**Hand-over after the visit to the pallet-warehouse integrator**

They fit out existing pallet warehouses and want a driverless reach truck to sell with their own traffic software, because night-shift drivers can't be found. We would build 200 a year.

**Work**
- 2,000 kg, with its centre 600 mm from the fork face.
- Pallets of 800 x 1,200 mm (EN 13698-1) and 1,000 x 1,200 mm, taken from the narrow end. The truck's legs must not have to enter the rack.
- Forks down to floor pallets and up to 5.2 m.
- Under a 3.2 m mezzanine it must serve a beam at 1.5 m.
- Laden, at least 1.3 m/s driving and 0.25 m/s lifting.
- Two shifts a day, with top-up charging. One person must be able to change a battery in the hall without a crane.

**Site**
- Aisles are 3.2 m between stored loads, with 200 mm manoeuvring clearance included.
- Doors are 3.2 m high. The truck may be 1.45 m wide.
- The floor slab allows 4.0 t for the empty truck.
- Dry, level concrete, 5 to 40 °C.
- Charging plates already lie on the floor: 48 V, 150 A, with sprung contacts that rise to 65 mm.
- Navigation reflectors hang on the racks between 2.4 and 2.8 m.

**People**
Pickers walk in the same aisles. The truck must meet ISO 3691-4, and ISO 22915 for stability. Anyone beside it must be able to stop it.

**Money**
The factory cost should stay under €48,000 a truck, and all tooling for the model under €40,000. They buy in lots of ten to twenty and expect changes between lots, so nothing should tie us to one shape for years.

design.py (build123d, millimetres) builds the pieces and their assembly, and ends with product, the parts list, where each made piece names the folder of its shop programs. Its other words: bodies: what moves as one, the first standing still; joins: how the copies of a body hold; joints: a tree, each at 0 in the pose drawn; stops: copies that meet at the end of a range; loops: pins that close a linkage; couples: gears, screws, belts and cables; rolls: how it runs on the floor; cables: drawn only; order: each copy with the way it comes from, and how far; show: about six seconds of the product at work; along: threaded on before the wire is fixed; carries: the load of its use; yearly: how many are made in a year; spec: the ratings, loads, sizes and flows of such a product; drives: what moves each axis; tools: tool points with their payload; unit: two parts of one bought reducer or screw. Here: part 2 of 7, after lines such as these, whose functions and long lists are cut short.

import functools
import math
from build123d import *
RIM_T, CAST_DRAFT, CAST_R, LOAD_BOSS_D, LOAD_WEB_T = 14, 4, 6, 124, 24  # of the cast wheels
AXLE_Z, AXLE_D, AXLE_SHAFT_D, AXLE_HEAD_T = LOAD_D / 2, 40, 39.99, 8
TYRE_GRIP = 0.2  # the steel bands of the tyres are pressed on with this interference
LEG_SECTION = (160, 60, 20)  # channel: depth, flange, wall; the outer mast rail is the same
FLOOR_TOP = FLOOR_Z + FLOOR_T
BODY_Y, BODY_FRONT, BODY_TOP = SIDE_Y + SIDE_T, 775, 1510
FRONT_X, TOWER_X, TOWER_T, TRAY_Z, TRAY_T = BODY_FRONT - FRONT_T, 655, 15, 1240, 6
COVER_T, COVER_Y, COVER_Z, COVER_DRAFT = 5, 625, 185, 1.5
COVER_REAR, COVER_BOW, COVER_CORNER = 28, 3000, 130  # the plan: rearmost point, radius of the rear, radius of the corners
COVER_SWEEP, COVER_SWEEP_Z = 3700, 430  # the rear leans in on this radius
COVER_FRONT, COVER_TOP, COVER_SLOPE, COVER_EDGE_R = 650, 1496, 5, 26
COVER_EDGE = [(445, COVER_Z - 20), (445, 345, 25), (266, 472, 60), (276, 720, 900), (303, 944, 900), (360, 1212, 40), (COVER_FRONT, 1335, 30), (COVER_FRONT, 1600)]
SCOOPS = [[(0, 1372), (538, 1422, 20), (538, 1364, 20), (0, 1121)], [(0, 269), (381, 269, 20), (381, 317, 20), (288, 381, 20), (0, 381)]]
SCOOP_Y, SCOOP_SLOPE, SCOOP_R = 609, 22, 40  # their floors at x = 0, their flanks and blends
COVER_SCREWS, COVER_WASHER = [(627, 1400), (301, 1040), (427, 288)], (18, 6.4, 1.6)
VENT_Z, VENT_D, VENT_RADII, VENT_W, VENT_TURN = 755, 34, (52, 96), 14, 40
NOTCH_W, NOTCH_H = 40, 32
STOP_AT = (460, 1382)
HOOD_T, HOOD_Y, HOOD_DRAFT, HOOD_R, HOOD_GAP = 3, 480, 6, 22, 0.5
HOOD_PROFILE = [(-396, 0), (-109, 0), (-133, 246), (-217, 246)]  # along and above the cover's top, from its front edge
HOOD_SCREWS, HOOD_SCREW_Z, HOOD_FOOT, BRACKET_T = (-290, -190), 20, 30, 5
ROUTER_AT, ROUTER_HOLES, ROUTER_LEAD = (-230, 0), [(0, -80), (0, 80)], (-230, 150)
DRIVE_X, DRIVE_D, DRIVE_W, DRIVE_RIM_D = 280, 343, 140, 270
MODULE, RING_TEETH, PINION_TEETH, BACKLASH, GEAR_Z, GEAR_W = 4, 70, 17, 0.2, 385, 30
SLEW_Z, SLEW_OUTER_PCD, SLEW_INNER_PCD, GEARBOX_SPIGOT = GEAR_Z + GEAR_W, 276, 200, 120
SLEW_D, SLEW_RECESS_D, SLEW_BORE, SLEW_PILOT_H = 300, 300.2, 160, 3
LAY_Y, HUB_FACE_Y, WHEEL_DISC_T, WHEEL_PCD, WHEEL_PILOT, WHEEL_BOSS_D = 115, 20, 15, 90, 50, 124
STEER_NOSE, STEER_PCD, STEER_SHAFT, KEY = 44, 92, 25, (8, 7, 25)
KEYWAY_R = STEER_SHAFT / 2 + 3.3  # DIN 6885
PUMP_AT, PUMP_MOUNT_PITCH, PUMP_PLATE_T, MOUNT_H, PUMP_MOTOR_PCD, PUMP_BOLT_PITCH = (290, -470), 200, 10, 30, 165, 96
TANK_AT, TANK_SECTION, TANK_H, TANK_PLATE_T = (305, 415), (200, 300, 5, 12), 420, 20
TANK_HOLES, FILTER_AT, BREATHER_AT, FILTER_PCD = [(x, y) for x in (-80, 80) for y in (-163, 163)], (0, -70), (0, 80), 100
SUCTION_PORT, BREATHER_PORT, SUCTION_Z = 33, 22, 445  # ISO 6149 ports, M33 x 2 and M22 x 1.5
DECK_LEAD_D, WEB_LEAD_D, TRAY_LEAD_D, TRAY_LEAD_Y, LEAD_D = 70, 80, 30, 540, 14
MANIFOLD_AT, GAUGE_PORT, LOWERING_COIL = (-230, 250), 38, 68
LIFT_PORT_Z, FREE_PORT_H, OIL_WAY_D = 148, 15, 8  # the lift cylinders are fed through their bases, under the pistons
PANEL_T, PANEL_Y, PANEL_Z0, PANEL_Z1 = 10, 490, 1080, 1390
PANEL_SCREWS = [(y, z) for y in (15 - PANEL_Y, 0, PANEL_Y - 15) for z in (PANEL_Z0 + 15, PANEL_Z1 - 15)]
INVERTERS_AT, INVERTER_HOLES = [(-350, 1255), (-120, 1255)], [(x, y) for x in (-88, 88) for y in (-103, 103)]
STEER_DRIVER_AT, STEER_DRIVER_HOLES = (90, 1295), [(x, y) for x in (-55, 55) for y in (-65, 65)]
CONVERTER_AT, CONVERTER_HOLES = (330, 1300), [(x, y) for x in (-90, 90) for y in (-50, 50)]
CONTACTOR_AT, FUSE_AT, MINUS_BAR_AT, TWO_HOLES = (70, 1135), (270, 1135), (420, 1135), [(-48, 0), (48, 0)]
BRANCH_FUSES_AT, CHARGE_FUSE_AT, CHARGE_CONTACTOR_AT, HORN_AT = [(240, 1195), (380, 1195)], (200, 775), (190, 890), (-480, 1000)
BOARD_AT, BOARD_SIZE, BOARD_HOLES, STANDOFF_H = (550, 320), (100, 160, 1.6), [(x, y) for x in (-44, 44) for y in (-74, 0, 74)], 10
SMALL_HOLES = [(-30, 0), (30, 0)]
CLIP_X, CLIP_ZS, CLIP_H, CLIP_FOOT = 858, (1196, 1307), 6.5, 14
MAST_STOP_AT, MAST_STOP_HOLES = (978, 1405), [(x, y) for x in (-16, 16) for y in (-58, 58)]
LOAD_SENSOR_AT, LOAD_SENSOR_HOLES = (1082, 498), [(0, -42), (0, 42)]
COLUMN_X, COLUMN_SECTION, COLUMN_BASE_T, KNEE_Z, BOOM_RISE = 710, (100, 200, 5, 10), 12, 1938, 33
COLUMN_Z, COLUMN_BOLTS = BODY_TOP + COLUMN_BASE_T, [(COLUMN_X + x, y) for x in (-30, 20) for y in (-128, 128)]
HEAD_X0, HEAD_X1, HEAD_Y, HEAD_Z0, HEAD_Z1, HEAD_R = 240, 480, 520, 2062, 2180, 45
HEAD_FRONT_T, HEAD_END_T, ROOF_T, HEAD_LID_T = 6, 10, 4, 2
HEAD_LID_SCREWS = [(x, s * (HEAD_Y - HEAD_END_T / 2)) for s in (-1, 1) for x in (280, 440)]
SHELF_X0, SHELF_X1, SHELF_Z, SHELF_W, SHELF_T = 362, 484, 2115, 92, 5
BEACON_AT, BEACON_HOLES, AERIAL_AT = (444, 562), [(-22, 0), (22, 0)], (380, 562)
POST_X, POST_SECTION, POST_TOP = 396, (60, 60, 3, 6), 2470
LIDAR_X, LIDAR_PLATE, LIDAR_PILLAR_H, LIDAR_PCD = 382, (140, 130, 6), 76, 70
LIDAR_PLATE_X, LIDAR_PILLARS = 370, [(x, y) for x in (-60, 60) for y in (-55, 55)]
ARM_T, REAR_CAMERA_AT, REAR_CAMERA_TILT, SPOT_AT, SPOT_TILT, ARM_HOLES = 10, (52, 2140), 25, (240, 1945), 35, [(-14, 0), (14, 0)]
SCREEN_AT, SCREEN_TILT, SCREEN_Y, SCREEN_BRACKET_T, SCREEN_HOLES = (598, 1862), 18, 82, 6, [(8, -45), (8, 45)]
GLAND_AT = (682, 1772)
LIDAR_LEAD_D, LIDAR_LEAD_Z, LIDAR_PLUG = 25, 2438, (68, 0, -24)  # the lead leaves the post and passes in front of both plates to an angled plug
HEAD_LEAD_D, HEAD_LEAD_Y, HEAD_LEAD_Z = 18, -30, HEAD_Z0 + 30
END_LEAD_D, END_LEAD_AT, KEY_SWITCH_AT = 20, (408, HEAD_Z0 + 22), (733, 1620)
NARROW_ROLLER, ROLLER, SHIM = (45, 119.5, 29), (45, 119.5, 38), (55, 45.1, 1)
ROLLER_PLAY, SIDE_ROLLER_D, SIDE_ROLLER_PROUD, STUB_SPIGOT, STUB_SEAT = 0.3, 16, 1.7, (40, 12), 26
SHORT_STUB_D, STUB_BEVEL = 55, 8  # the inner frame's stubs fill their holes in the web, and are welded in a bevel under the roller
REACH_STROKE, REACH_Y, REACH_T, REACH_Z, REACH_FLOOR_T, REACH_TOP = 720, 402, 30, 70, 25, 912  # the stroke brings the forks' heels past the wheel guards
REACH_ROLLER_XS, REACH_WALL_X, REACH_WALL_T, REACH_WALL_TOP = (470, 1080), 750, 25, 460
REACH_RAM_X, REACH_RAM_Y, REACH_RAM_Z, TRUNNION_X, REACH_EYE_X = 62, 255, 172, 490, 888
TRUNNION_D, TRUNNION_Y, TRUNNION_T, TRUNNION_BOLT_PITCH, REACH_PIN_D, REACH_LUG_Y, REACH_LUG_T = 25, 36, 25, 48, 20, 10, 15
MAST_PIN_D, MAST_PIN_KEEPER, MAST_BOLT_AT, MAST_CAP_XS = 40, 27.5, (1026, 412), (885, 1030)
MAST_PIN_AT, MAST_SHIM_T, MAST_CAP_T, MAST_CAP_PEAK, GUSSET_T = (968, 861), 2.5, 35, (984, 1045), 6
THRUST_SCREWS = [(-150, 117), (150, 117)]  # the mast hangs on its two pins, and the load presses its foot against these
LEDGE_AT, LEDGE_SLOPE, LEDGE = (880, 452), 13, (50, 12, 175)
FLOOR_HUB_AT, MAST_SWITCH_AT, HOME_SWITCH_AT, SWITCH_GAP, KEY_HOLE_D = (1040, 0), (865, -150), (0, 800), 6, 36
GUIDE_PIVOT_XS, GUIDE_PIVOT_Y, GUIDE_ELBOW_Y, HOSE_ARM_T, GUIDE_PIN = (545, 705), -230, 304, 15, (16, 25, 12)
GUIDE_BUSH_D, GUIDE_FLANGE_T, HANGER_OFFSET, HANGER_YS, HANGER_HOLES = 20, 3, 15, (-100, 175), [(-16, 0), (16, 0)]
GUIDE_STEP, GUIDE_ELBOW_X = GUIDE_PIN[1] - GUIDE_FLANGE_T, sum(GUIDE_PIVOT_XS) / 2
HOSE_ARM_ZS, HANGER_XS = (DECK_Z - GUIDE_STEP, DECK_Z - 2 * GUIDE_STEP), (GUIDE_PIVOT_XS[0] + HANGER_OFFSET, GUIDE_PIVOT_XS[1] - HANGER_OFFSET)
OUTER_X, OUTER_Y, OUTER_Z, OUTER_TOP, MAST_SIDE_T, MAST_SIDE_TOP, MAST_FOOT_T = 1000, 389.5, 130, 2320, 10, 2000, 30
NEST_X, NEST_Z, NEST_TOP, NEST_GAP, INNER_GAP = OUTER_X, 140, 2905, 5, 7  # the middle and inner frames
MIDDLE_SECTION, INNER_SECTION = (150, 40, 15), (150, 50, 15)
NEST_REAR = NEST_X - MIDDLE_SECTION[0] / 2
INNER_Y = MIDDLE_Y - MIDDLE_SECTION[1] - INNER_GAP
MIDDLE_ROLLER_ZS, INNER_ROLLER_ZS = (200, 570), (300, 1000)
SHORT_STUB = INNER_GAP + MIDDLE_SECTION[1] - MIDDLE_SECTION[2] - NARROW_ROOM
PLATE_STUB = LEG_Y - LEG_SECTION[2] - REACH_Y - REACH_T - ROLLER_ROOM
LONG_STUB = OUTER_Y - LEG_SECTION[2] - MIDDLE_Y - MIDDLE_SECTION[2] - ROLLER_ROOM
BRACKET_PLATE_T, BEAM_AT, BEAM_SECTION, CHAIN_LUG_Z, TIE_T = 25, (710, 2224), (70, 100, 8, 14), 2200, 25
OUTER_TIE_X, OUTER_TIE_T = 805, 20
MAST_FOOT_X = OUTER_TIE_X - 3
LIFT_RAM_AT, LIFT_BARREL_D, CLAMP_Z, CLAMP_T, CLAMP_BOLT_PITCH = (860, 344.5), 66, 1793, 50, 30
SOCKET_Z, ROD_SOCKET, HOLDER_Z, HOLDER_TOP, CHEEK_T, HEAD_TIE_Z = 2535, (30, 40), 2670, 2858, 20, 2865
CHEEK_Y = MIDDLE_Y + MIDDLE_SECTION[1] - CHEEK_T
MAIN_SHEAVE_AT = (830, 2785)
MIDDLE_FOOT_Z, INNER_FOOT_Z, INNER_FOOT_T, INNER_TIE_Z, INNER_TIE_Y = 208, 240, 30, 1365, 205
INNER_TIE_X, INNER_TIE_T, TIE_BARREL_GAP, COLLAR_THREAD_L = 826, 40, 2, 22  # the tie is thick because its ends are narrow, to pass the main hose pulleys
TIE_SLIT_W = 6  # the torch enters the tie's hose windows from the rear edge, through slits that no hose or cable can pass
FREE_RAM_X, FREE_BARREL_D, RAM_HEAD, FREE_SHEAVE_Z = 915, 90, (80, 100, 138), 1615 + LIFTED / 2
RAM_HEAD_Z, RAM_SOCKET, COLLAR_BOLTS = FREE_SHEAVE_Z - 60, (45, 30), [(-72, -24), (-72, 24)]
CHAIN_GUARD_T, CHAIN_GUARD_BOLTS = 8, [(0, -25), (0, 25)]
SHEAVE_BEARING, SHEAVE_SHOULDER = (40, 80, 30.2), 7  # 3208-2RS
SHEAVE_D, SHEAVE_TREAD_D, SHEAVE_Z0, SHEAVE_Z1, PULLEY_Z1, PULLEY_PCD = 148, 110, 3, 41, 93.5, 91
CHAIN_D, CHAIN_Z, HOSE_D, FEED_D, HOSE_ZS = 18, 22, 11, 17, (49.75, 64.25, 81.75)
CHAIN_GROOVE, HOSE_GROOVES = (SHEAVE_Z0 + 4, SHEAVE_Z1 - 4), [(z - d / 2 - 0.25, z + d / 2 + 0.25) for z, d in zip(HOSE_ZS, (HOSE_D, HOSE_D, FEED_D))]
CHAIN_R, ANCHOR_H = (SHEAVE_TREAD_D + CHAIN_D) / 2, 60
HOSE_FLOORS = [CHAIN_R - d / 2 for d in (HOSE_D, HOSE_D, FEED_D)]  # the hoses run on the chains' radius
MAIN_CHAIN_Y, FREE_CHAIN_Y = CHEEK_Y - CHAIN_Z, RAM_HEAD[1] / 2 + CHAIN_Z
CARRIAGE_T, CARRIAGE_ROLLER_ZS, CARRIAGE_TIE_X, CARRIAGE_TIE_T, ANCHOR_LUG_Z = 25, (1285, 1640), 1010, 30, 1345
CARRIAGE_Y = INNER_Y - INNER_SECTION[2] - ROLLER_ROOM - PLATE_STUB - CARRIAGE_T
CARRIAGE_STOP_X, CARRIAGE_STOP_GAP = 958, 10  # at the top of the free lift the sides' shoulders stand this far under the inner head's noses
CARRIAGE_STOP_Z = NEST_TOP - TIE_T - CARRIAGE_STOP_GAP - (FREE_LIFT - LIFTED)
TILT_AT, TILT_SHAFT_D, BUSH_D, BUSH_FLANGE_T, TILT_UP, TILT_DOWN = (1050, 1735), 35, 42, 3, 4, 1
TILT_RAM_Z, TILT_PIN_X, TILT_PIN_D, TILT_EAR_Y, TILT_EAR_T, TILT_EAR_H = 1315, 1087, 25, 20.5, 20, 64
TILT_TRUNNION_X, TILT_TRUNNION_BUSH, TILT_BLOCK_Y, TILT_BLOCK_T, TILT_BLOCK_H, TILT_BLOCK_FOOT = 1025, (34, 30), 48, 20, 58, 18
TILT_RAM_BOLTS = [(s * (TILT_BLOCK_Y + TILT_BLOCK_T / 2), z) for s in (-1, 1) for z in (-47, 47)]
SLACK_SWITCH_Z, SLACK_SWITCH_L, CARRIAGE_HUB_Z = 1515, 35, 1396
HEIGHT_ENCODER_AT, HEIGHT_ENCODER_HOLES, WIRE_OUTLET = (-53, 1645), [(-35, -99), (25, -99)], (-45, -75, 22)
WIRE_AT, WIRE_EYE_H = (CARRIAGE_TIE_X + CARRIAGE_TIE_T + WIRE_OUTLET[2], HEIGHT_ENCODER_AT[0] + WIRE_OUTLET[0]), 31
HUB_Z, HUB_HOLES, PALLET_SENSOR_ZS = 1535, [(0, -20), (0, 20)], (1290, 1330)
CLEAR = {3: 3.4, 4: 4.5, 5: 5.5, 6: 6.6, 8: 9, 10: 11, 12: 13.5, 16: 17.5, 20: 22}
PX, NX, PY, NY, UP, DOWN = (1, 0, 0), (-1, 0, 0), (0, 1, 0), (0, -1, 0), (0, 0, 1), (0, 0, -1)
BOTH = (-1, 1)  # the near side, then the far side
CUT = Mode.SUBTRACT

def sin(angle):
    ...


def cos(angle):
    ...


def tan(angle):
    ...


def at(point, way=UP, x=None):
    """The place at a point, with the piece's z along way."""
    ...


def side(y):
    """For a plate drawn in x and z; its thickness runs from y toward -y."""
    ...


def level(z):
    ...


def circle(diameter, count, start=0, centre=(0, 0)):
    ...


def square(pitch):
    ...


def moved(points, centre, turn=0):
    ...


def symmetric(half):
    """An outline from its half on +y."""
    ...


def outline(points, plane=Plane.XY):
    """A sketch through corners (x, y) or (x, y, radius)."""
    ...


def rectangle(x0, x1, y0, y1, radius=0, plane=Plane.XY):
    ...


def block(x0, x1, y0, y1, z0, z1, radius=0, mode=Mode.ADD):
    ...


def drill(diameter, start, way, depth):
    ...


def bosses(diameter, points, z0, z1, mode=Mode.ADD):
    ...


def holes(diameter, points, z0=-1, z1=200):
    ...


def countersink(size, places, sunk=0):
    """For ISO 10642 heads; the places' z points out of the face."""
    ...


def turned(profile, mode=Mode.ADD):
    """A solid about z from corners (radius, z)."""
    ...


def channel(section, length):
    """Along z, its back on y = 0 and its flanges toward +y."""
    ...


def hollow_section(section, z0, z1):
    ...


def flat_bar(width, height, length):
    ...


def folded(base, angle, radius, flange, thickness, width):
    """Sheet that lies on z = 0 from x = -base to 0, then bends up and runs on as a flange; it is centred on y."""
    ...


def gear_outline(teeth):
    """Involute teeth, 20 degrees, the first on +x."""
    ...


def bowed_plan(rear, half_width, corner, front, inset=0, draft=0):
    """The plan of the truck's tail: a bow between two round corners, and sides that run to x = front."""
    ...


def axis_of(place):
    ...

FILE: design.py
def rim_recess(s, stock=0):
    """The cast dish on one side of the drive wheel's web, from the boss to the rim, with stock on the faces that are turned."""
    face = HUB_FACE_Y - WHEEL_DISC_T * (s < 0)
    web, end, rim = face - s * 1.5, s * DRIVE_W / 2, DRIVE_RIM_D / 2 - RIM_T
    return [(WHEEL_BOSS_D / 2 - stock, face + s * stock), (WHEEL_BOSS_D / 2 + 1.5, web), (rim - abs(end - web) * tan(CAST_DRAFT), web, CAST_R), (rim + stock * tan(CAST_DRAFT), end + s * stock)]


def make_drive_rim():
    """Dished, so that the gearbox's nose lies inside it; z is the truck's y."""
    rim, half, pilot = DRIVE_RIM_D / 2 + TYRE_GRIP / 2, DRIVE_W / 2, WHEEL_PILOT / 2
    with BuildPart() as wheel:
        turned([(pilot, HUB_FACE_Y - WHEEL_DISC_T), *rim_recess(-1), (rim - 1, -half), (rim, 1 - half), (rim, half - 1), (rim - 1, half), *rim_recess(1)[::-1], (pilot + 1, HUB_FACE_Y), (pilot, HUB_FACE_Y - 1)])
        holes(CLEAR[12], circle(WHEEL_PCD, 5))
    return wheel.part


RING_SPIGOT = [(SLEW_BORE / 2 - 0.02, GEAR_W), (SLEW_BORE / 2 - 0.02, GEAR_W + SLEW_PILOT_H - 0.5), (SLEW_BORE / 2 - 0.52, GEAR_W + SLEW_PILOT_H)]


def make_ring_gear():
    with BuildPart() as gear:
        extrude(gear_outline(RING_TEETH), GEAR_W)
        turned(RING_SPIGOT + [(0, GEAR_W + SLEW_PILOT_H), (0, GEAR_W)])  # centres it in the slewing ring
        holes(GEARBOX_SPIGOT, [(0, 0)])
        holes(CLEAR[10], circle(SLEW_INNER_PCD, 8, 22.5))
    return gear.part


def make_steering_pinion():
    with BuildPart() as gear:
        extrude(gear_outline(PINION_TEETH), GEAR_W)
        holes(STEER_SHAFT, [(0, 0)])
        block(0, KEYWAY_R, -KEY[0] / 2, KEY[0] / 2, 0, GEAR_W, mode=CUT)
    return gear.part


def make_end_washer():
    """Holds a sheave's bearing or the pinion on its shaft, or the side-shift cylinder's pivot in the tilt frame."""
    with BuildPart() as washer:
        bosses(48, [(0, 0)], 0, 5)
        holes(CLEAR[10], [(0, 0)])
    return washer.part


# ---------------------------------------------------------------- hydraulic supply and control panel
def make_pump_plate():
    half = PUMP_MOUNT_PITCH / 2 + 20
    with BuildPart() as plate:
        block(-half, half, -half, half, 0, PUMP_PLATE_T, 20)
        holes(128, [(0, 0)])
        holes(CLEAR[8], square(PUMP_MOUNT_PITCH))
        holes(CLEAR[10], circle(PUMP_MOTOR_PCD, 4))
    return plate.part


def make_tank_shell():
    with BuildPart() as shell:
        hollow_section(TANK_SECTION, 0, TANK_H)
    return shell.part


def make_tank_base():
    with BuildPart() as base:
        block(-108, 108, -178, 178, 0, TANK_PLATE_T, 15)
        holes(CLEAR[8], TANK_HOLES)
        holes(SUCTION_PORT, [(0, 0)])
    return base.part


def make_tank_lid():
    with BuildPart() as lid:
        block(-106, 106, -152, 152, 0, TANK_PLATE_T, 15)
        holes(70, [FILTER_AT])
        holes(8, circle(FILTER_PCD, 2, 0, FILTER_AT), TANK_PLATE_T - 14)  # blind, so that no oil passes the filter's O-ring
        holes(BREATHER_PORT, [BREATHER_AT])
    return lid.part


def make_control_panel():
    with BuildPart() as panel:
        block(-PANEL_Y, PANEL_Y, PANEL_Z0, PANEL_Z1, 0, PANEL_T, 10)
        holes(CLEAR[8], PANEL_SCREWS)
        holes(6, [p for centre in INVERTERS_AT for p in moved(INVERTER_HOLES, centre)] + moved(STEER_DRIVER_HOLES, STEER_DRIVER_AT)
              + moved(CONVERTER_HOLES, CONVERTER_AT) + [p for centre in (CONTACTOR_AT, FUSE_AT, MINUS_BAR_AT, *BRANCH_FUSES_AT) for p in moved(TWO_HOLES, centre)])
    return panel.part


def make_interface_board():
    with BuildPart() as board:
        block(-BOARD_SIZE[0] / 2, BOARD_SIZE[0] / 2, -BOARD_SIZE[1] / 2, BOARD_SIZE[1] / 2, 0, BOARD_SIZE[2])
        holes(3.2, BOARD_HOLES)
    return board.part


# ---------------------------------------------------------------- covers
COVER_ROOF = at((COVER_FRONT, 0, COVER_TOP), (-sin(COVER_SLOPE), 0, cos(COVER_SLOPE)))
SWEEP_AXIS = Axis((COVER_REAR + COVER_SWEEP, 0, COVER_SWEEP_Z), PY)
CORNER_Y = COVER_Y - COVER_CORNER
CORNER_X = COVER_REAR + COVER_BOW - math.sqrt((COVER_BOW - COVER_CORNER) ** 2 - CORNER_Y ** 2)


def cover_side(x, z):
    """How far the cover's drafted side stands from the centre line."""
    ahead = SWEEP_AXIS.position.X - CORNER_X - math.hypot(SWEEP_AXIS.position.X - x, z - COVER_SWEEP_Z)
    return CORNER_Y + COVER_CORNER / cos(COVER_DRAFT) + ahead * tan(COVER_DRAFT)


def on_corner(z, s):
    """A place on one of the cover's round corners, facing out, its y upward."""
    lean = math.degrees(math.asin((z - COVER_SWEEP_Z) / (SWEEP_AXIS.position.X - CORNER_X)))
    x = SWEEP_AXIS.position.X - (SWEEP_AXIS.position.X - CORNER_X) * cos(lean)
    way = Vector(-sin(VENT_TURN), s * cos(VENT_TURN), 0)
    return at(Vector(x, s * CORNER_Y, z) + way * COVER_CORNER, tuple(way), Vector(UP).cross(way))


def scoop_floor(s):
    """The floor of the side recesses, drawn in x and z; the place's z points to -y."""
    return Pos(0, s * SCOOP_Y, 0) * Rot(0, 0, s * COVER_DRAFT) * side(0)


STOP_PLACES = [scoop_floor(s) * Pos(*STOP_AT) * Rot(0, 90 + 90 * s, 0) for s in BOTH]
HOOD_FOOT_SCREWS = [(x, s * (HOOD_Y - HOOD_FOOT)) for s in BOTH for x in HOOD_SCREWS]


@functools.cache
def cover_body(inset):
    """The rear cover as a solid: its outside, or with the wall as inset its inside."""
    roof, edge = Plane(COVER_ROOF).offset(-inset), inset * tan(SCOOP_SLOPE / 2)
    plan = level(COVER_SWEEP_Z) * bowed_plan(COVER_REAR, COVER_Y, COVER_CORNER, 800, inset, COVER_DRAFT)
    with BuildPart() as body:
        revolve(plan.rotate(SWEEP_AXIS, -7), SWEEP_AXIS, 30)
        split(bisect_by=roof, keep=Keep.BOTTOM)
        rim = body.faces().sort_by(Axis(roof.origin, roof.z_dir))[-1].edges().sort_by(Axis.X)
        fillet(rim[:-1], COVER_EDGE_R - inset)
        for points in SCOOPS:
            grown = lambda by, z: level(z) * (outline(points).wire().offset_2d(by, Kind.INTERSECTION) if by else outline(points).wire())
            recess = Solid.make_loft([grown(edge, -inset), grown(edge + 25 / tan(SCOOP_SLOPE), 25 - inset)], ruled=True)
            recess = recess.fillet(SCOOP_R + inset, recess.faces().sort_by(Axis.Z)[0].edges().sort_by(Axis.X)[1:]).moved(scoop_floor(-1))
            for one in (recess, recess.mirror(Plane.XZ)):
                add(one, mode=CUT)
                fillet(body.edges(Select.NEW), SCOOP_R - inset)
    return body.part


def vent_sketch():
    """The sounder's openings: a dot between two pairs of arcs."""
    with BuildSketch() as sketch:
        Circle(VENT_D / 2)
        for radius in VENT_RADII:
            half = math.degrees(math.asin(26 / radius))
            for middle in (90, 270):
                with BuildLine(mode=Mode.PRIVATE) as arc:
                    CenterArc((0, 0), radius, middle - half, 2 * half)
                SlotArc(arc.line.edge(), VENT_W)
    return sketch.sketch


def notch_sketch():
    """Shows the corner scanner's status lamp."""
    return rectangle(-NOTCH_W / 2, NOTCH_W / 2, -20, NOTCH_H, 6)


def make_rear_cover():
    with BuildPart() as cover:
        add(cover_body(0))
        add(cover_body(COVER_T), mode=CUT)
        extrude(outline([(0, COVER_Z - 20), *COVER_EDGE, (0, 1600)], Plane.XZ), 700, both=True, mode=Mode.INTERSECT)
        split(bisect_by=Plane.XY.offset(COVER_Z))
        for s, stop in zip(BOTH, STOP_PLACES):
            extrude(on_corner(VENT_Z, s) * vent_sketch(), 25, both=True, mode=CUT)
            extrude(on_corner(COVER_Z, s) * notch_sketch(), 25, both=True, mode=CUT)
            drill(22.5, stop * Vertex(0, 0, -8), axis_of(stop), 12)
            for x, z in COVER_SCREWS:
                drill(CLEAR[6], (x, s * (BODY_Y - 5), z), (0, s, 0), 25)
        for diameter, points in ((CLEAR[5], HOOD_FOOT_SCREWS + moved(ROUTER_HOLES, ROUTER_AT)), (24, [ROUTER_LEAD])):
            for x, y in points:
                drill(diameter, COVER_ROOF * Vertex(x, y, -8), axis_of(COVER_ROOF), 12)
    return cover.part


def hood_body(inset, below=20):
    """The peaked hood as a solid that runs on below its rim."""
    (x0, _), (x1, _), (x2, height), (x3, _) = HOOD_PROFILE
    rear, front = math.atan2(x3 - x0, height), math.atan2(x1 - x2, height)
    section = lambda z: rectangle(x0 + z * math.tan(rear) + inset / math.cos(rear), x1 - z * math.tan(front) - inset / math.cos(front),
                                  *[s * (HOOD_Y - z * tan(HOOD_DRAFT) - inset / cos(HOOD_DRAFT)) for s in BOTH], plane=Plane.XY.offset(z))
    with BuildPart() as body:
        loft([section(-below), section(height - inset)], ruled=True)
        fillet([e for e in body.edges() if e.center().Z > 0], HOOD_R - inset)
    return body.part


def on_hood_side(x, s, depth=0):
    way = Vector(0, s * cos(HOOD_DRAFT), sin(HOOD_DRAFT))
    return at(Vector(x, s * (HOOD_Y - HOOD_SCREW_Z * tan(HOOD_DRAFT)), HOOD_SCREW_Z) - way * depth, tuple(way))


def make_top_hood():
    """Plastic, so that the radio under it can send."""
    with BuildPart() as hood:
        add(hood_body(0))
        add(hood_body(HOOD_T, 30), mode=CUT)
        split(bisect_by=Plane.XY.offset(HOOD_GAP))
        for place in [on_hood_side(x, s, 6) for s in BOTH for x in HOOD_SCREWS]:
            drill(CLEAR[5], place.position, axis_of(place), 10)
    return hood.part


HOOD_BRACKET_FOLD = (32, 90 + HOOD_DRAFT, BRACKET_T, 26, BRACKET_T, HOOD_SCREWS[1] - HOOD_SCREWS[0] + 30)
HOOD_BRACKET_Y = HOOD_Y - HOOD_T / cos(HOOD_DRAFT) - 2 * BRACKET_T * tan(45 + HOOD_DRAFT / 2)


def make_hood_bracket():
    seat = on_hood_side(0, 1, HOOD_T).position
    with BuildPart() as bracket:
        folded(*HOOD_BRACKET_FOLD)
        for y in [s * (HOOD_SCREWS[1] - HOOD_SCREWS[0]) / 2 for s in BOTH]:
            drill(5, (HOOD_Y - HOOD_FOOT - HOOD_BRACKET_Y, y, 0), UP, BRACKET_T)
            drill(5, (seat.Y - HOOD_BRACKET_Y, y, seat.Z), (-cos(HOOD_DRAFT), 0, -sin(HOOD_DRAFT)), BRACKET_T)
    return bracket.part


# ---------------------------------------------------------------- column and sensor head
KNEE_MITRE = (90 - BOOM_RISE) / 2
BOOM_L = (COLUMN_X - HEAD_X1) / cos(BOOM_RISE)
BOOM_END_Z = KNEE_Z + BOOM_L * sin(BOOM_RISE)


def make_column_base():
    with BuildPart() as base:
        block(TOWER_X, BODY_FRONT - 5, -150, 150, 0, COLUMN_BASE_T, 8)
        holes(CLEAR[10], COLUMN_BOLTS)
        block(COLUMN_X - 35, COLUMN_X + 25, -70, 70, 0, COLUMN_BASE_T, 15, CUT)
    return base.part


def make_column():
    with BuildPart() as column:
        hollow_section(COLUMN_SECTION, 0, KNEE_Z - COLUMN_Z + 60)
        split(bisect_by=Plane((0, 0, KNEE_Z - COLUMN_Z), z_dir=(-sin(KNEE_MITRE), 0, cos(KNEE_MITRE))), keep=Keep.BOTTOM)
        drill(12, (GLAND_AT[0] - COLUMN_X, -COLUMN_SECTION[1] / 2, GLAND_AT[1] - COLUMN_Z), PY, COLUMN_SECTION[2])
        drill(22.5, (KEY_SWITCH_AT[0] - COLUMN_X, COLUMN_SECTION[1] / 2, KEY_SWITCH_AT[1] - COLUMN_Z), NY, COLUMN_SECTION[2])
    return column.part


def make_boom():
    with BuildPart() as boom:
        hollow_section(COLUMN_SECTION, -60, BOOM_L + 60)
        split(bisect_by=Plane((0, 0, 0), z_dir=(sin(KNEE_MITRE), 0, cos(KNEE_MITRE))))
        split(bisect_by=Plane((0, 0, BOOM_L), z_dir=(-sin(BOOM_RISE), 0, cos(BOOM_RISE))), keep=Keep.BOTTOM)
    return boom.part


def make_head_front():
    with BuildPart() as plate:
        half = [(HEAD_Y, HEAD_Z1), (HEAD_Y, HEAD_Z0), (150, HEAD_Z0), (112, BOOM_END_Z - 68, 8)]
        extrude(outline(half + [(-y, *rest) for y, *rest in half[::-1]]), HEAD_FRONT_T)
        block(-75, 75, HEAD_Z0 + 10, BOOM_END_Z + 45, 0, HEAD_FRONT_T, 12, CUT)
    return plate.part


HEAD_ROOF_FOLD = (HEAD_X1 - HEAD_FRONT_T - HEAD_X0 - HEAD_R, 90, HEAD_R - ROOF_T, HEAD_Z1 - HEAD_Z0 - HEAD_R, ROOF_T, 2 * HEAD_Y)


def make_head_roof():
    with BuildPart() as roof:
        folded(*HEAD_ROOF_FOLD)
        drill(44, (HEAD_X0 + HEAD_R - POST_X, 0, 0), UP, ROOF_T)
        drill(HEAD_LEAD_D, (HEAD_R, HEAD_LEAD_Y, HEAD_Z1 - HEAD_LEAD_Z), NX, ROOF_T)
    return roof.part


def make_head_end():
    with BuildPart() as end:
        extrude(outline([(HEAD_X0 + ROOF_T, HEAD_Z0), (HEAD_X1 - HEAD_FRONT_T, HEAD_Z0), (HEAD_X1 - HEAD_FRONT_T, HEAD_Z1 - ROOF_T), (HEAD_X0 + ROOF_T, HEAD_Z1 - ROOF_T, HEAD_R - ROOF_T)]), HEAD_END_T)
        holes(END_LEAD_D, [END_LEAD_AT])
        for x, _ in HEAD_LID_SCREWS[:2]:
            drill(4, (x, HEAD_Z0, HEAD_END_T / 2), PY, 14)
    return end.part


def make_head_lid():
    with BuildPart() as lid:
        block(HEAD_X0, HEAD_X1 - HEAD_FRONT_T - 1, -HEAD_Y, HEAD_Y, 0, HEAD_LID_T, 3)
        holes(CLEAR[4], HEAD_LID_SCREWS)
    return lid.part


LAMP_SHELF_FOLD = (SHELF_W - 2 * SHELF_T - 3, 90, SHELF_T + 3, SHELF_Z - HEAD_Z0 - 2 * SHELF_T - 3, SHELF_T, SHELF_X1 - SHELF_X0)


def make_lamp_shelf(s):
    """Carries a beacon and an aerial at one end of the head."""
    local = lambda points: [(y - HEAD_Y - LAMP_SHELF_FOLD[0], s * (x - (SHELF_X0 + SHELF_X1) / 2)) for x, y in points]
    with BuildPart() as shelf:
        folded(*LAMP_SHELF_FOLD)
        holes(CLEAR[4], local(moved(BEACON_HOLES, BEACON_AT)), 0, SHELF_T)
        holes(LEAD_D, local([BEACON_AT]), 0, SHELF_T)
        holes(CLEAR[8], local([AERIAL_AT]), 0, SHELF_T)
    return shelf.part


def make_near_lamp_shelf():
    return make_lamp_shelf(-1)


def make_far_lamp_shelf():
    return make_lamp_shelf(1)


def make_lidar_post():
    with BuildPart() as post:
        hollow_section(POST_SECTION, 0, POST_TOP - HEAD_Z1)
        drill(LIDAR_LEAD_D, (POST_SECTION[0] / 2, 0, LIDAR_LEAD_Z - HEAD_Z1), NX, POST_SECTION[2])
    return post.part


def make_lidar_foot():
    with BuildPart() as plate:
        block(-LIDAR_PLATE[0] / 2, LIDAR_PLATE[0] / 2, -LIDAR_PLATE[1] / 2, LIDAR_PLATE[1] / 2, 0, LIDAR_PLATE[2], 8)
        holes(6, LIDAR_PILLARS)
    return plate.part


def make_lidar_plate():
    with BuildPart() as plate:
        block(-LIDAR_PLATE[0] / 2, LIDAR_PLATE[0] / 2, -LIDAR_PLATE[1] / 2, LIDAR_PLATE[1] / 2, 0, LIDAR_PLATE[2], 8)
        holes(CLEAR[6], LIDAR_PILLARS + circle(LIDAR_PCD, 4, 45, (LIDAR_X - LIDAR_PLATE_X, 0)))
    return plate.part


def make_camera_arm():
    """Holds the obstacle camera behind the head and the spot lamp below it."""
    with BuildPart() as arm:
        extrude(outline([(HEAD_X0, 2066), (HEAD_X0, 2110), (125, 2104, 10), (108, 2150, 10), (40, 2160, 10), (26, 2126, 10), (76, 2104, 10), (100, 2040, 8), (135, 2082, 10),
                         (206, 2078, 8), (212, 1930, 10), (262, 1935, 10), (258, 1968, 8), (228, 1972, 6), (226, 2066)]), ARM_T)
        holes(CLEAR[4], moved(ARM_HOLES, REAR_CAMERA_AT) + moved(ARM_HOLES, SPOT_AT, SPOT_TILT))
    return arm.part


def make_screen_bracket():
    rear = COLUMN_X - COLUMN_SECTION[0] / 2
    with BuildPart() as bracket:
        extrude(outline([(rear, 1830), (rear, 1885), (600, 1925, 10), (575, 1912, 10), (608, 1802, 10), (632, 1806, 8), (636, 1830, 6)]), SCREEN_BRACKET_T)
        holes(CLEAR[5], moved(SCREEN_HOLES, SCREEN_AT, SCREEN_TILT))
    return bracket.part


# ---------------------------------------------------------------- reach carriage
def make_reach_side():
    with BuildPart() as plate:
        extrude(outline([(425, REACH_Z, 20), (1140, REACH_Z, 20), (1140, 215, 20), (1110, 270), (1110, 545, 15), (1070, 626, 60), (1070, 865, 30), (1054, REACH_TOP),
                         (BODY_FRONT + 8, REACH_TOP, 10), (BODY_FRONT + 8, REACH_WALL_TOP), (720, REACH_WALL_TOP, 20), (600, 240, 40), (425, 225, 20)]), REACH_T)
        holes(STUB_SPIGOT[0], [(x, AXLE_Z) for x in REACH_ROLLER_XS])
        holes(MAST_PIN_D, [MAST_PIN_AT])  # reamed in line with the other side's after welding
        holes(6, moved([MAST_PIN_AT], (MAST_PIN_KEEPER, 0)))
        holes(20, [MAST_BOLT_AT])  # wide, so that the bolt doesn't locate the mast
        holes(4, moved(LOAD_SENSOR_HOLES, LOAD_SENSOR_AT))
        holes(LEAD_D, [LOAD_SENSOR_AT])
        for x in MAST_CAP_XS:
            drill(12, (x, REACH_TOP, REACH_T / 2), NY, 30)
    return plate.part


def make_reach_floor():
    with BuildPart() as plate:
        block(560, 1090, -REACH_Y, REACH_Y, 0, REACH_FLOOR_T)
        holes(KEY_HOLE_D, [(LIFT_RAM_AT[0], s * LIFT_RAM_AT[1]) for s in BOTH])  # the lift cylinders' screws come out through them
        holes(4, moved(HUB_HOLES, FLOOR_HUB_AT, 90))
        holes(6, [WIRE_AT])
    return plate.part


def make_reach_wall():
    with BuildPart() as wall:
        block(-REACH_Y, REACH_Y, REACH_Z + REACH_FLOOR_T, REACH_WALL_TOP, 0, REACH_WALL_T)
        block(REACH_RAM_Y - 54, REACH_RAM_Y + 40, REACH_RAM_Z - 40, REACH_RAM_Z + 40, 0, REACH_WALL_T, 25, CUT)
        block(-360, -255, 340, 420, 0, REACH_WALL_T, 15, CUT)
        holes(40, [(s * LIFT_RAM_AT[1], LIFT_PORT_Z) for s in BOTH])
        holes(40, [MANIFOLD_AT])
        holes(6, moved(TWO_HOLES, MANIFOLD_AT))
        holes(16, THRUST_SCREWS)
    return wall.part


def make_trunnion_block():
    """The reach cylinder swings in a pair of them"""
    with BuildPart() as bearing:
        extrude(outline([(-36, FLOOR_TOP), (36, FLOOR_TOP), (36, REACH_RAM_Z + 28, 20), (-36, REACH_RAM_Z + 28, 20)]), TRUNNION_T)
        holes(TRUNNION_D, [(0, REACH_RAM_Z)])
        for s in BOTH:
            drill(12, (s * TRUNNION_BOLT_PITCH / 2, FLOOR_TOP, TRUNNION_T / 2), PY, 24)
    return bearing.part


def make_reach_lug():
    """A pair on the mast's foot holds the reach rod's eye"""
    with BuildPart() as lug:
        extrude(outline([(-28, OUTER_Z), (28, OUTER_Z), (28, REACH_RAM_Z + 26, 20), (-28, REACH_RAM_Z + 26, 20)]), REACH_LUG_T)
        holes(REACH_PIN_D, [(0, REACH_RAM_Z)])
    return lug.part


def hose_arm(k, elbow_hole):
    """The rear (k = 0) or the front arm of the hose guide."""
    pivot, out = GUIDE_PIVOT_XS[k], BOTH[k]
    corners = [(pivot + out * 20, GUIDE_PIVOT_Y - 24, 15), (HANGER_XS[k] + out * 30, HANGER_YS[0]), (HANGER_XS[k] + out * 30, HANGER_YS[1] + 20, 40), (GUIDE_ELBOW_X + out * 12, GUIDE_ELBOW_Y + 32, 15),
               (GUIDE_ELBOW_X - out * 30, GUIDE_ELBOW_Y + 8, 15), (HANGER_XS[k] - out * 30, HANGER_YS[1], 40), (HANGER_XS[k] - out * 30, HANGER_YS[0]), (pivot - out * 24, GUIDE_PIVOT_Y - 24, 15)]
    with BuildPart() as arm:
        extrude(outline(corners), HOSE_ARM_T)
        holes(GUIDE_BUSH_D, [(pivot, GUIDE_PIVOT_Y)])
        holes(elbow_hole, [(GUIDE_ELBOW_X, GUIDE_ELBOW_Y)])
        holes(CLEAR[6], [p for y in HANGER_YS for p in moved(HANGER_HOLES, (HANGER_XS[k], y))])
    return arm.part


def make_rear_hose_arm():
    return hose_arm(0, GUIDE_PIN[2])


def make_front_hose_arm():
    return hose_arm(1, GUIDE_BUSH_D)


def make_hose_arm_lug():
    pivot = GUIDE_PIVOT_XS[1]
    with BuildPart() as lug:
        extrude(outline([(REACH_WALL_X, -40), (REACH_WALL_X, 40), (pivot - 22, 20, 15), (pivot - 22, -20, 15)]), REACH_WALL_TOP - HOSE_ARM_ZS[0])
        holes(GUIDE_PIN[2], [(pivot, 0)])
    return lug.part


def make_reach_ledge():
    with BuildPart() as ledge:
        flat_bar(*LEDGE)
    return ledge.part


def make_stub(shoulder):
    """A roller's axle: z = 0 is the face that it is welded to."""
    spigot, seat, end = STUB_SPIGOT[0] / 2 - 0.1, ROLLER[0] / 2 + 0.01, shoulder + SHIM[2] + STUB_SEAT
    with BuildPart() as stub:
        turned([(0, -STUB_SPIGOT[1]), (spigot - 1, -STUB_SPIGOT[1]), (spigot, 1 - STUB_SPIGOT[1]), (spigot, 0), (28, 0), (28, shoulder), (seat, shoulder), (seat, end - 1), (seat - 1, end), (0, end)])
    return stub.part


def make_plate_stub():
    return make_stub(PLATE_STUB)


def make_long_stub():
    return make_stub(LONG_STUB)


def make_short_stub(stock=0):
    """Goes right through the inner rail's web. Once it is welded, its end is ground flush with the track of the carriage's side rollers."""
    body, seat, foot, end = SHORT_STUB_D / 2 - 0.01, NARROW_ROLLER[0] / 2 + 0.01, -INNER_SECTION[2] - stock, SHORT_STUB + SHIM[2] + STUB_SEAT
    with BuildPart() as stub:
        turned([(0, foot), (body, foot), (body, SHORT_STUB), (seat, SHORT_STUB), (seat, end - 1), (seat - 1, end), (0, end)])
    return stub.part

MAST_PIN_L = REACH_Y + REACH_T - OUTER_Y + LEG_SECTION[2] - 2


def make_mast_pin():
    r = MAST_PIN_D / 2 - 0.025
    with BuildPart() as pin:
        turned([(0, -MAST_PIN_L), (r - 1, -MAST_PIN_L), (r, 2 - MAST_PIN_L), (r, 0), (34, 0), (34, 3), (33, 4), (0, 4)])
        holes(CLEAR[6], [(MAST_PIN_KEEPER, 0)])
        drill(12, (0, 0, 4), DOWN, 25)  # for the puller
    return pin.part


# ---------------------------------------------------------------- outer mast frame
def make_outer_rail(s):
    with BuildPart() as rail:
        channel(LEG_SECTION, OUTER_TOP - OUTER_Z)
        for diameter, (x, z) in ((MAST_PIN_D, MAST_PIN_AT), (16, MAST_BOLT_AT)):
            drill(diameter, (s * (OUTER_X - x), 0, z - OUTER_Z), PY, LEG_SECTION[2])
    return rail.part


def make_near_outer_rail():
    return make_outer_rail(-1)


def make_far_outer_rail():
    return make_outer_rail(1)


def make_mast_side():
    """Stiffens the outer rail and shields the lift cylinder."""
    with BuildPart() as plate:
        extrude(outline([(MAST_FOOT_X, OUTER_Z), (1066, OUTER_Z), (1066, MAST_SIDE_TOP), (833, MAST_SIDE_TOP), (833, 1000, 60), (MAST_FOOT_X, 930, 30)]), MAST_SIDE_T)
        holes(MAST_PIN_D, [MAST_PIN_AT])
        holes(CLEAR[16], [MAST_BOLT_AT])
        holes(CLEAR[8], [(LIFT_RAM_AT[0], CLAMP_Z + (CLAMP_T + s * CLAMP_BOLT_PITCH) / 2) for s in BOTH])
        holes(4, moved(MAST_STOP_HOLES, MAST_STOP_AT) + [(CLIP_X + CLIP_FOOT, z) for z in CLIP_ZS])
        holes(20, [(902, 1962)])
    return plate.part


def make_mast_foot():
    with BuildPart() as plate:
        extrude(outline(symmetric([(MAST_FOOT_X, OUTER_Y + MAST_SIDE_T), (OUTER_X + LEG_SECTION[0] / 2, OUTER_Y + MAST_SIDE_T), (OUTER_X + LEG_SECTION[0] / 2, 300, 10), (930, 220, 30)])), MAST_FOOT_T)
        points = [(LIFT_RAM_AT[0], s * LIFT_RAM_AT[1]) for s in BOTH]
        holes(CLEAR[12], points)
        countersink(12, [at((x, y, 0), DOWN) for x, y in points])
        holes(4, moved(SMALL_HOLES, MAST_SWITCH_AT, 90))
    return plate.part


def make_outer_tie():
    with BuildPart() as tie:
        block(-OUTER_Y, OUTER_Y, 720, 880, 0, OUTER_TIE_T)
    return tie.part


MAST_CAP_Z = REACH_TOP + MAST_SHIM_T


def make_mast_cap():
    """Welded to the mast; it is bolted to the reach carriage's side over shims, once the mast hangs on its pins."""
    foot = MAST_CAP_Z + 14
    with BuildPart() as cap:
        extrude(outline([(MAST_CAP_XS[0] - 20, MAST_CAP_Z), (MAST_CAP_XS[1] + 22, MAST_CAP_Z), (MAST_CAP_XS[1] + 22, foot), (MAST_CAP_XS[1] - 14, foot), (*MAST_CAP_PEAK, 10), (934, MAST_CAP_PEAK[1], 10),
                         (915, 960, 30), (MAST_CAP_XS[0] + 16, foot), (MAST_CAP_XS[0] - 20, foot)]), MAST_CAP_T)
        for x in MAST_CAP_XS:
            drill(14.5, (x, foot, MAST_CAP_T / 2), NY, foot - MAST_CAP_Z)
    return cap.part


def make_cap_gusset():
    """Braces the cap's front foot, behind its bolt."""
    heel = Vector(MAST_CAP_XS[1] - 14, MAST_CAP_Z + 14)
    tip = heel + (Vector(MAST_CAP_PEAK) - heel) * 0.9
    with BuildPart() as gusset:
        extrude(outline([(heel.X, heel.Y), (MAST_CAP_XS[1] + 22, heel.Y), (tip.X + 3, tip.Y), (tip.X, tip.Y)]), GUSSET_T)
    return gusset.part


def make_top_bracket():
    with BuildPart() as bracket:
        extrude(outline([(673, 2285, 15), (948, 2290, 20), (1003, 2238, 60), (1066, 2212, 12), (1066, 2052, 40), (1012, MAST_SIDE_TOP, 40), (750, MAST_SIDE_TOP, 25), (673, 2147, 20)]), BRACKET_PLATE_T)
        block(864, 902, 2196, 2248, 0, BRACKET_PLATE_T, 12, CUT)  # lifting eye
    return bracket.part


def make_top_beam():
    with BuildPart() as beam:
        hollow_section(BEAM_SECTION, 0, 2 * OUTER_Y)
    return beam.part


def make_beam_pad():
    with BuildPart() as pad:
        block(680, 778, 2176, 2272, 0, MAST_SIDE_T, 10)
    return pad.part


def make_chain_lug():
    """Anchors a main chain and leads the hoses, on the top beam."""
    x = MAIN_SHEAVE_AT[0] - CHAIN_R
    with BuildPart() as lug:
        extrude(outline([(BEAM_AT[0] + BEAM_SECTION[0] / 2, 195), (795, 195, 10), (795, OUTER_Y), (BEAM_AT[0] + BEAM_SECTION[0] / 2, OUTER_Y)]), TIE_T)
        holes(CLEAR[16], [(x, MAIN_CHAIN_Y)])
        block(x - 11, x + 11, CHEEK_Y - HOSE_ZS[2] - 12, CHEEK_Y - HOSE_ZS[0] + 8, 0, TIE_T, 6, CUT)
    return lug.part


def make_cylinder_clamp():
    """Steadies the top of a lift cylinder."""
    reach = OUTER_Y - LIFT_RAM_AT[1]
    with BuildPart() as clamp:
        extrude(outline([(-40, reach), (-40, -39, 36), (40, -39, 36), (40, reach)]), CLAMP_T)
        holes(LIFT_BARREL_D + 1, [(0, 0)])
        for s in BOTH:
            drill(8, (0, reach, (CLAMP_T + s * CLAMP_BOLT_PITCH) / 2), NY, reach)
    return clamp.part


# ---------------------------------------------------------------- middle and inner mast frames
def make_middle_rail():
    with BuildPart() as rail:
        channel(MIDDLE_SECTION, NEST_TOP - NEST_Z)
        for z in MIDDLE_ROLLER_ZS:
            drill(STUB_SPIGOT[0], (0, 0, z - NEST_Z), PY, MIDDLE_SECTION[2])
    return rail.part


def make_middle_foot():
    with BuildPart() as tie:
        extrude(outline(symmetric([(832, 302, 10), (NEST_REAR, 302), (NEST_REAR, 245), (900, 220, 10), (900, 0)])), TIE_T)
        for s in BOTH:  # room for the nuts of the inner frame's anchors
            block(MAIN_SHEAVE_AT[0] + CHAIN_R - 18, MAIN_SHEAVE_AT[0] + CHAIN_R + 18, *sorted((s * (MAIN_CHAIN_Y - 17), s * (MAIN_CHAIN_Y + 40))), 0, TIE_T, 12, CUT)
    return tie.part


def make_sheave_cheek():
    with BuildPart() as cheek:
        extrude(outline([(NEST_REAR, HOLDER_Z - 60), (NEST_REAR, HEAD_TIE_Z), (778, HEAD_TIE_Z), (778, 2740, 30), (826, HOLDER_Z), (896, HOLDER_Z), (896, HOLDER_Z - 60)]), CHEEK_T)
        holes(STUB_SPIGOT[0], [MAIN_SHEAVE_AT])
    return cheek.part


def make_middle_head():
    """It reaches over the main sheaves and keeps chains and hoses in their grooves."""
    guard_x, guard_y = MAIN_SHEAVE_AT[0] + 20, INNER_TIE_Y + 4
    with BuildPart() as tie:
        extrude(outline(symmetric([(772, CHEEK_Y + CHEEK_T + 8, 10), (900, CHEEK_Y + CHEEK_T + 8, 5), (900, CHEEK_Y + 2), (guard_x, CHEEK_Y + 2, 5), (guard_x, guard_y, 5), (822, guard_y, 5), (822, 0)])), CHEEK_T)
    return tie.part


def make_rod_holder():
    with BuildPart() as holder:
        flat_bar(70, 60, HOLDER_TOP - HOLDER_Z)
        drill(20, (10, -30, 88), PY, 60)  # lifting hole
    return holder.part


def make_rod_socket():
    bore, depth = ROD_SOCKET[0] / 2, ROD_SOCKET[1]
    with BuildPart() as socket:
        turned([(bore, depth), (bore, 1), (bore + 1, 0), (29, 0), (30, 1), (30, HOLDER_Z - SOCKET_Z), (0, HOLDER_Z - SOCKET_Z), (0, depth)])
        drill(8, (-30, 0, 20), PX, 30)
    return socket.part


def make_inner_rail():
    """The welds of its stubs fill the bevels, level with its back: about 15 MPa under the rated load."""
    with BuildPart() as rail:
        channel(INNER_SECTION, NEST_TOP - NEST_Z)
        for z in INNER_ROLLER_ZS:
            drill(SHORT_STUB_D, (0, 0, z - NEST_Z), PY, INNER_SECTION[2])
            with Locations(at((0, 0, z - NEST_Z), NY)):
                Cone(SHORT_STUB_D / 2, SHORT_STUB_D / 2 + STUB_BEVEL, STUB_BEVEL, align=(Align.CENTER, Align.CENTER, Align.MAX), mode=CUT)
    return rail.part


def make_inner_foot():
    """The free-lift cylinder stands on it, and the main chains lift it."""
    with BuildPart() as plate:
        extrude(outline(symmetric([(835, 180, 20), (868, 212, 20), (868, 302, 12), (NEST_REAR - 8, 302, 10), (NEST_REAR - 8, INNER_Y), (NEST_REAR, INNER_Y), (NEST_REAR, 70), (966, 45, 10), (966, 0)])), INNER_FOOT_T)
        holes(CLEAR[16], [(MAIN_SHEAVE_AT[0] + CHAIN_R, s * MAIN_CHAIN_Y) for s in BOTH])
        holes(CLEAR[12], [(FREE_RAM_X, 0)])
    return plate.part


def make_inner_tie():
    """Carries the free-lift cylinder's collar, the dead ends of its chains and the hoses."""
    x = FREE_RAM_X - CHAIN_R
    low, high = RAM_HEAD[1] / 2 + HOSE_ZS[0] - 7, RAM_HEAD[1] / 2 + HOSE_ZS[2] + 12
    with BuildPart() as tie:
        extrude(outline(symmetric([(INNER_TIE_X, INNER_TIE_Y, 15), (908, INNER_TIE_Y, 5), (908, INNER_Y), (NEST_REAR, INNER_Y), (NEST_REAR, 0)])), INNER_TIE_T)
        holes(FREE_BARREL_D + 2 * TIE_BARREL_GAP, [(FREE_RAM_X, 0)])
        block(FREE_RAM_X, NEST_REAR, -FREE_BARREL_D / 2 - TIE_BARREL_GAP, FREE_BARREL_D / 2 + TIE_BARREL_GAP, 0, INNER_TIE_T, mode=CUT)
        holes(10, moved(COLLAR_BOLTS, (FREE_RAM_X, 0)), INNER_TIE_T - COLLAR_THREAD_L)
        holes(CLEAR[16], [(x, s * FREE_CHAIN_Y) for s in BOTH])
        for s in BOTH:
            block(x - 9, x + 11, *sorted((s * low, s * high)), 0, INNER_TIE_T, 6, CUT)
            block(INNER_TIE_X, x, *[(s * (low + high) + t * TIE_SLIT_W) / 2 for t in BOTH], 0, INNER_TIE_T, mode=CUT)
    return tie.part


def make_inner_head():
    """Its two noses stand over the carriage's sides, and stop the carriage if the forks land on a rack."""
    inside, outside = CARRIAGE_Y - 4, CARRIAGE_Y + CARRIAGE_T + 4
    with BuildPart() as tie:
        extrude(outline(symmetric([(828, 150, 20), (880, INNER_TIE_Y), (908, INNER_Y), (NEST_REAR, INNER_Y), (NEST_REAR, outside, 3), (CARRIAGE_STOP_X, outside, 3), (CARRIAGE_STOP_X, inside, 3),
                                   (890, 110, 20), (890, 0)])), TIE_T)
    return tie.part


def make_ram_head():
    """Sits on the free-lift ram and carries a sheave on each side."""
    with BuildPart() as head:
        flat_bar(*RAM_HEAD)
        drill(RAM_SOCKET[0], (0, 0, 0), UP, RAM_SOCKET[1])
        drill(STUB_SPIGOT[0], (0, -RAM_HEAD[1] / 2, FREE_SHEAVE_Z - RAM_HEAD_Z), PY, RAM_HEAD[1])
        drill(8, (-RAM_HEAD[0] / 2, 0, 15), PX, RAM_HEAD[0] / 2)
        holes(8, CHAIN_GUARD_BOLTS, RAM_HEAD[2] - 18)
    return head.part


def make_chain_guard():
    """Lies 4 over the free lift's sheaves and keeps slack chains and hoses in their grooves"""
    half = RAM_HEAD[1] / 2 + PULLEY_Z1
    with BuildPart() as guard:
        block(-RAM_HEAD[0] / 2, RAM_HEAD[0] / 2, -half, half, 0, CHAIN_GUARD_T, 8)
        holes(CLEAR[8], CHAIN_GUARD_BOLTS)
    return guard.part


def make_sheave_axle():
    spigot, seat, end = STUB_SPIGOT[0] / 2 - 0.1, SHEAVE_BEARING[0] / 2 + 0.005, SHEAVE_SHOULDER + SHEAVE_BEARING[2]
    with BuildPart() as axle:
        turned([(0, -18), (spigot - 1, -18), (spigot, -17), (spigot, 0), (25, 0), (25, SHEAVE_SHOULDER), (seat, SHEAVE_SHOULDER), (seat, end - 1), (seat - 1, end), (0, end)])
        drill(10, (0, 0, end), DOWN, 26)
    return axle.part


def make_chain_sheave():
    seat, rim, tread = SHEAVE_BEARING[1] / 2 - 0.01, SHEAVE_D / 2, SHEAVE_TREAD_D / 2
    with BuildPart() as sheave:
        turned([(seat - 4, SHEAVE_Z0), (rim, SHEAVE_Z0), (rim, CHAIN_GROOVE[0]), (tread, CHAIN_GROOVE[0]), (tread, CHAIN_GROOVE[1]), (rim, CHAIN_GROOVE[1]), (rim, SHEAVE_Z1),
                (seat + 1, SHEAVE_Z1), (seat, SHEAVE_Z1 - 1), (seat, SHEAVE_SHOULDER), (seat - 4, SHEAVE_SHOULDER)])
        holes(5, circle(PULLEY_PCD, 3), SHEAVE_Z1 - 16)
    return sheave.part


def make_hose_pulley():
    """Turns with the sheave, and its spigot holds the bearing in."""
    spigot, rim = SHEAVE_BEARING[1] / 2 - 0.1, SHEAVE_D / 2
    grooves = [corner for (low, high), floor in zip(HOSE_GROOVES, HOSE_FLOORS) for corner in ((rim, low), (floor, low), (floor, high), (rim, high))]
    with BuildPart() as pulley:
        turned([(35, SHEAVE_SHOULDER + SHEAVE_BEARING[2]), (spigot, SHEAVE_SHOULDER + SHEAVE_BEARING[2]), (spigot, SHEAVE_Z1), (rim, SHEAVE_Z1), *grooves, (rim, PULLEY_Z1),
                (PULLEY_PCD / 2 + 5, PULLEY_Z1), (PULLEY_PCD / 2 + 5, SHEAVE_Z1 + 10), (35, SHEAVE_Z1 + 10)])
        holes(CLEAR[5], circle(PULLEY_PCD, 3))
    return pulley.part


# ---------------------------------------------------------------- fork carriage, tilt frame, carrier and forks
TILT_NIPPLE_X = TILT_AT[0] + 40


def make_carriage_side():
    with BuildPart() as plate:
        extrude(outline([(948, 1232, 15), (1070, 1232, 15), (1070, 1660), (TILT_NIPPLE_X, 1700, 20), (TILT_NIPPLE_X, 1775, 30), (1000, 1775, 30), (CARRIAGE_STOP_X + 5, 1700, 20), (CARRIAGE_STOP_X + 5, CARRIAGE_STOP_Z, 3),
                         (NEST_REAR + 7, CARRIAGE_STOP_Z, 3), (NEST_REAR + 7, 1610, 20), (948, 1570, 20)]), CARRIAGE_T)
        holes(STUB_SPIGOT[0], [(NEST_X, z) for z in CARRIAGE_ROLLER_ZS])
        holes(BUSH_D, [TILT_AT])
        drill(6, (TILT_NIPPLE_X, TILT_AT[1], CARRIAGE_T / 2), NX, TILT_NIPPLE_X - TILT_AT[0])
    return plate.part


def make_carriage_tie():
    """Joins the sides and takes the tilt cylinder's push."""
    wide, high = TILT_BLOCK_Y + TILT_BLOCK_T + 4, TILT_BLOCK_H / 2 + 3
    with BuildPart() as tie:
        block(-CARRIAGE_Y, CARRIAGE_Y, 1232, 1560, 0, CARRIAGE_TIE_T)
        holes(98, [(0, TILT_RAM_Z)])
        block(-wide, wide, TILT_RAM_Z - high, TILT_RAM_Z + high, 0, CARRIAGE_TIE_T, 5, CUT)
        holes(10, moved(TILT_RAM_BOLTS, (0, TILT_RAM_Z)))
        block(-125, 125, 1428, 1492, 0, CARRIAGE_TIE_T, 15, CUT)
        holes(20, [(s * FREE_CHAIN_Y, SLACK_SWITCH_Z) for s in BOTH])
        holes(6, moved(HEIGHT_ENCODER_HOLES, HEIGHT_ENCODER_AT), CARRIAGE_TIE_T - 16)
        holes(4, moved(HUB_HOLES, (0, CARRIAGE_HUB_Z)), CARRIAGE_TIE_T - 12)
    return tie.part


def make_anchor_lug():
    with BuildPart() as lug:
        extrude(outline([(952, 52, 10), (CARRIAGE_TIE_X, 52), (CARRIAGE_TIE_X, CARRIAGE_Y), (952, CARRIAGE_Y)]), TIE_T)
        holes(CLEAR[16], [(FREE_RAM_X + CHAIN_R, FREE_CHAIN_Y)])
    return lug.part
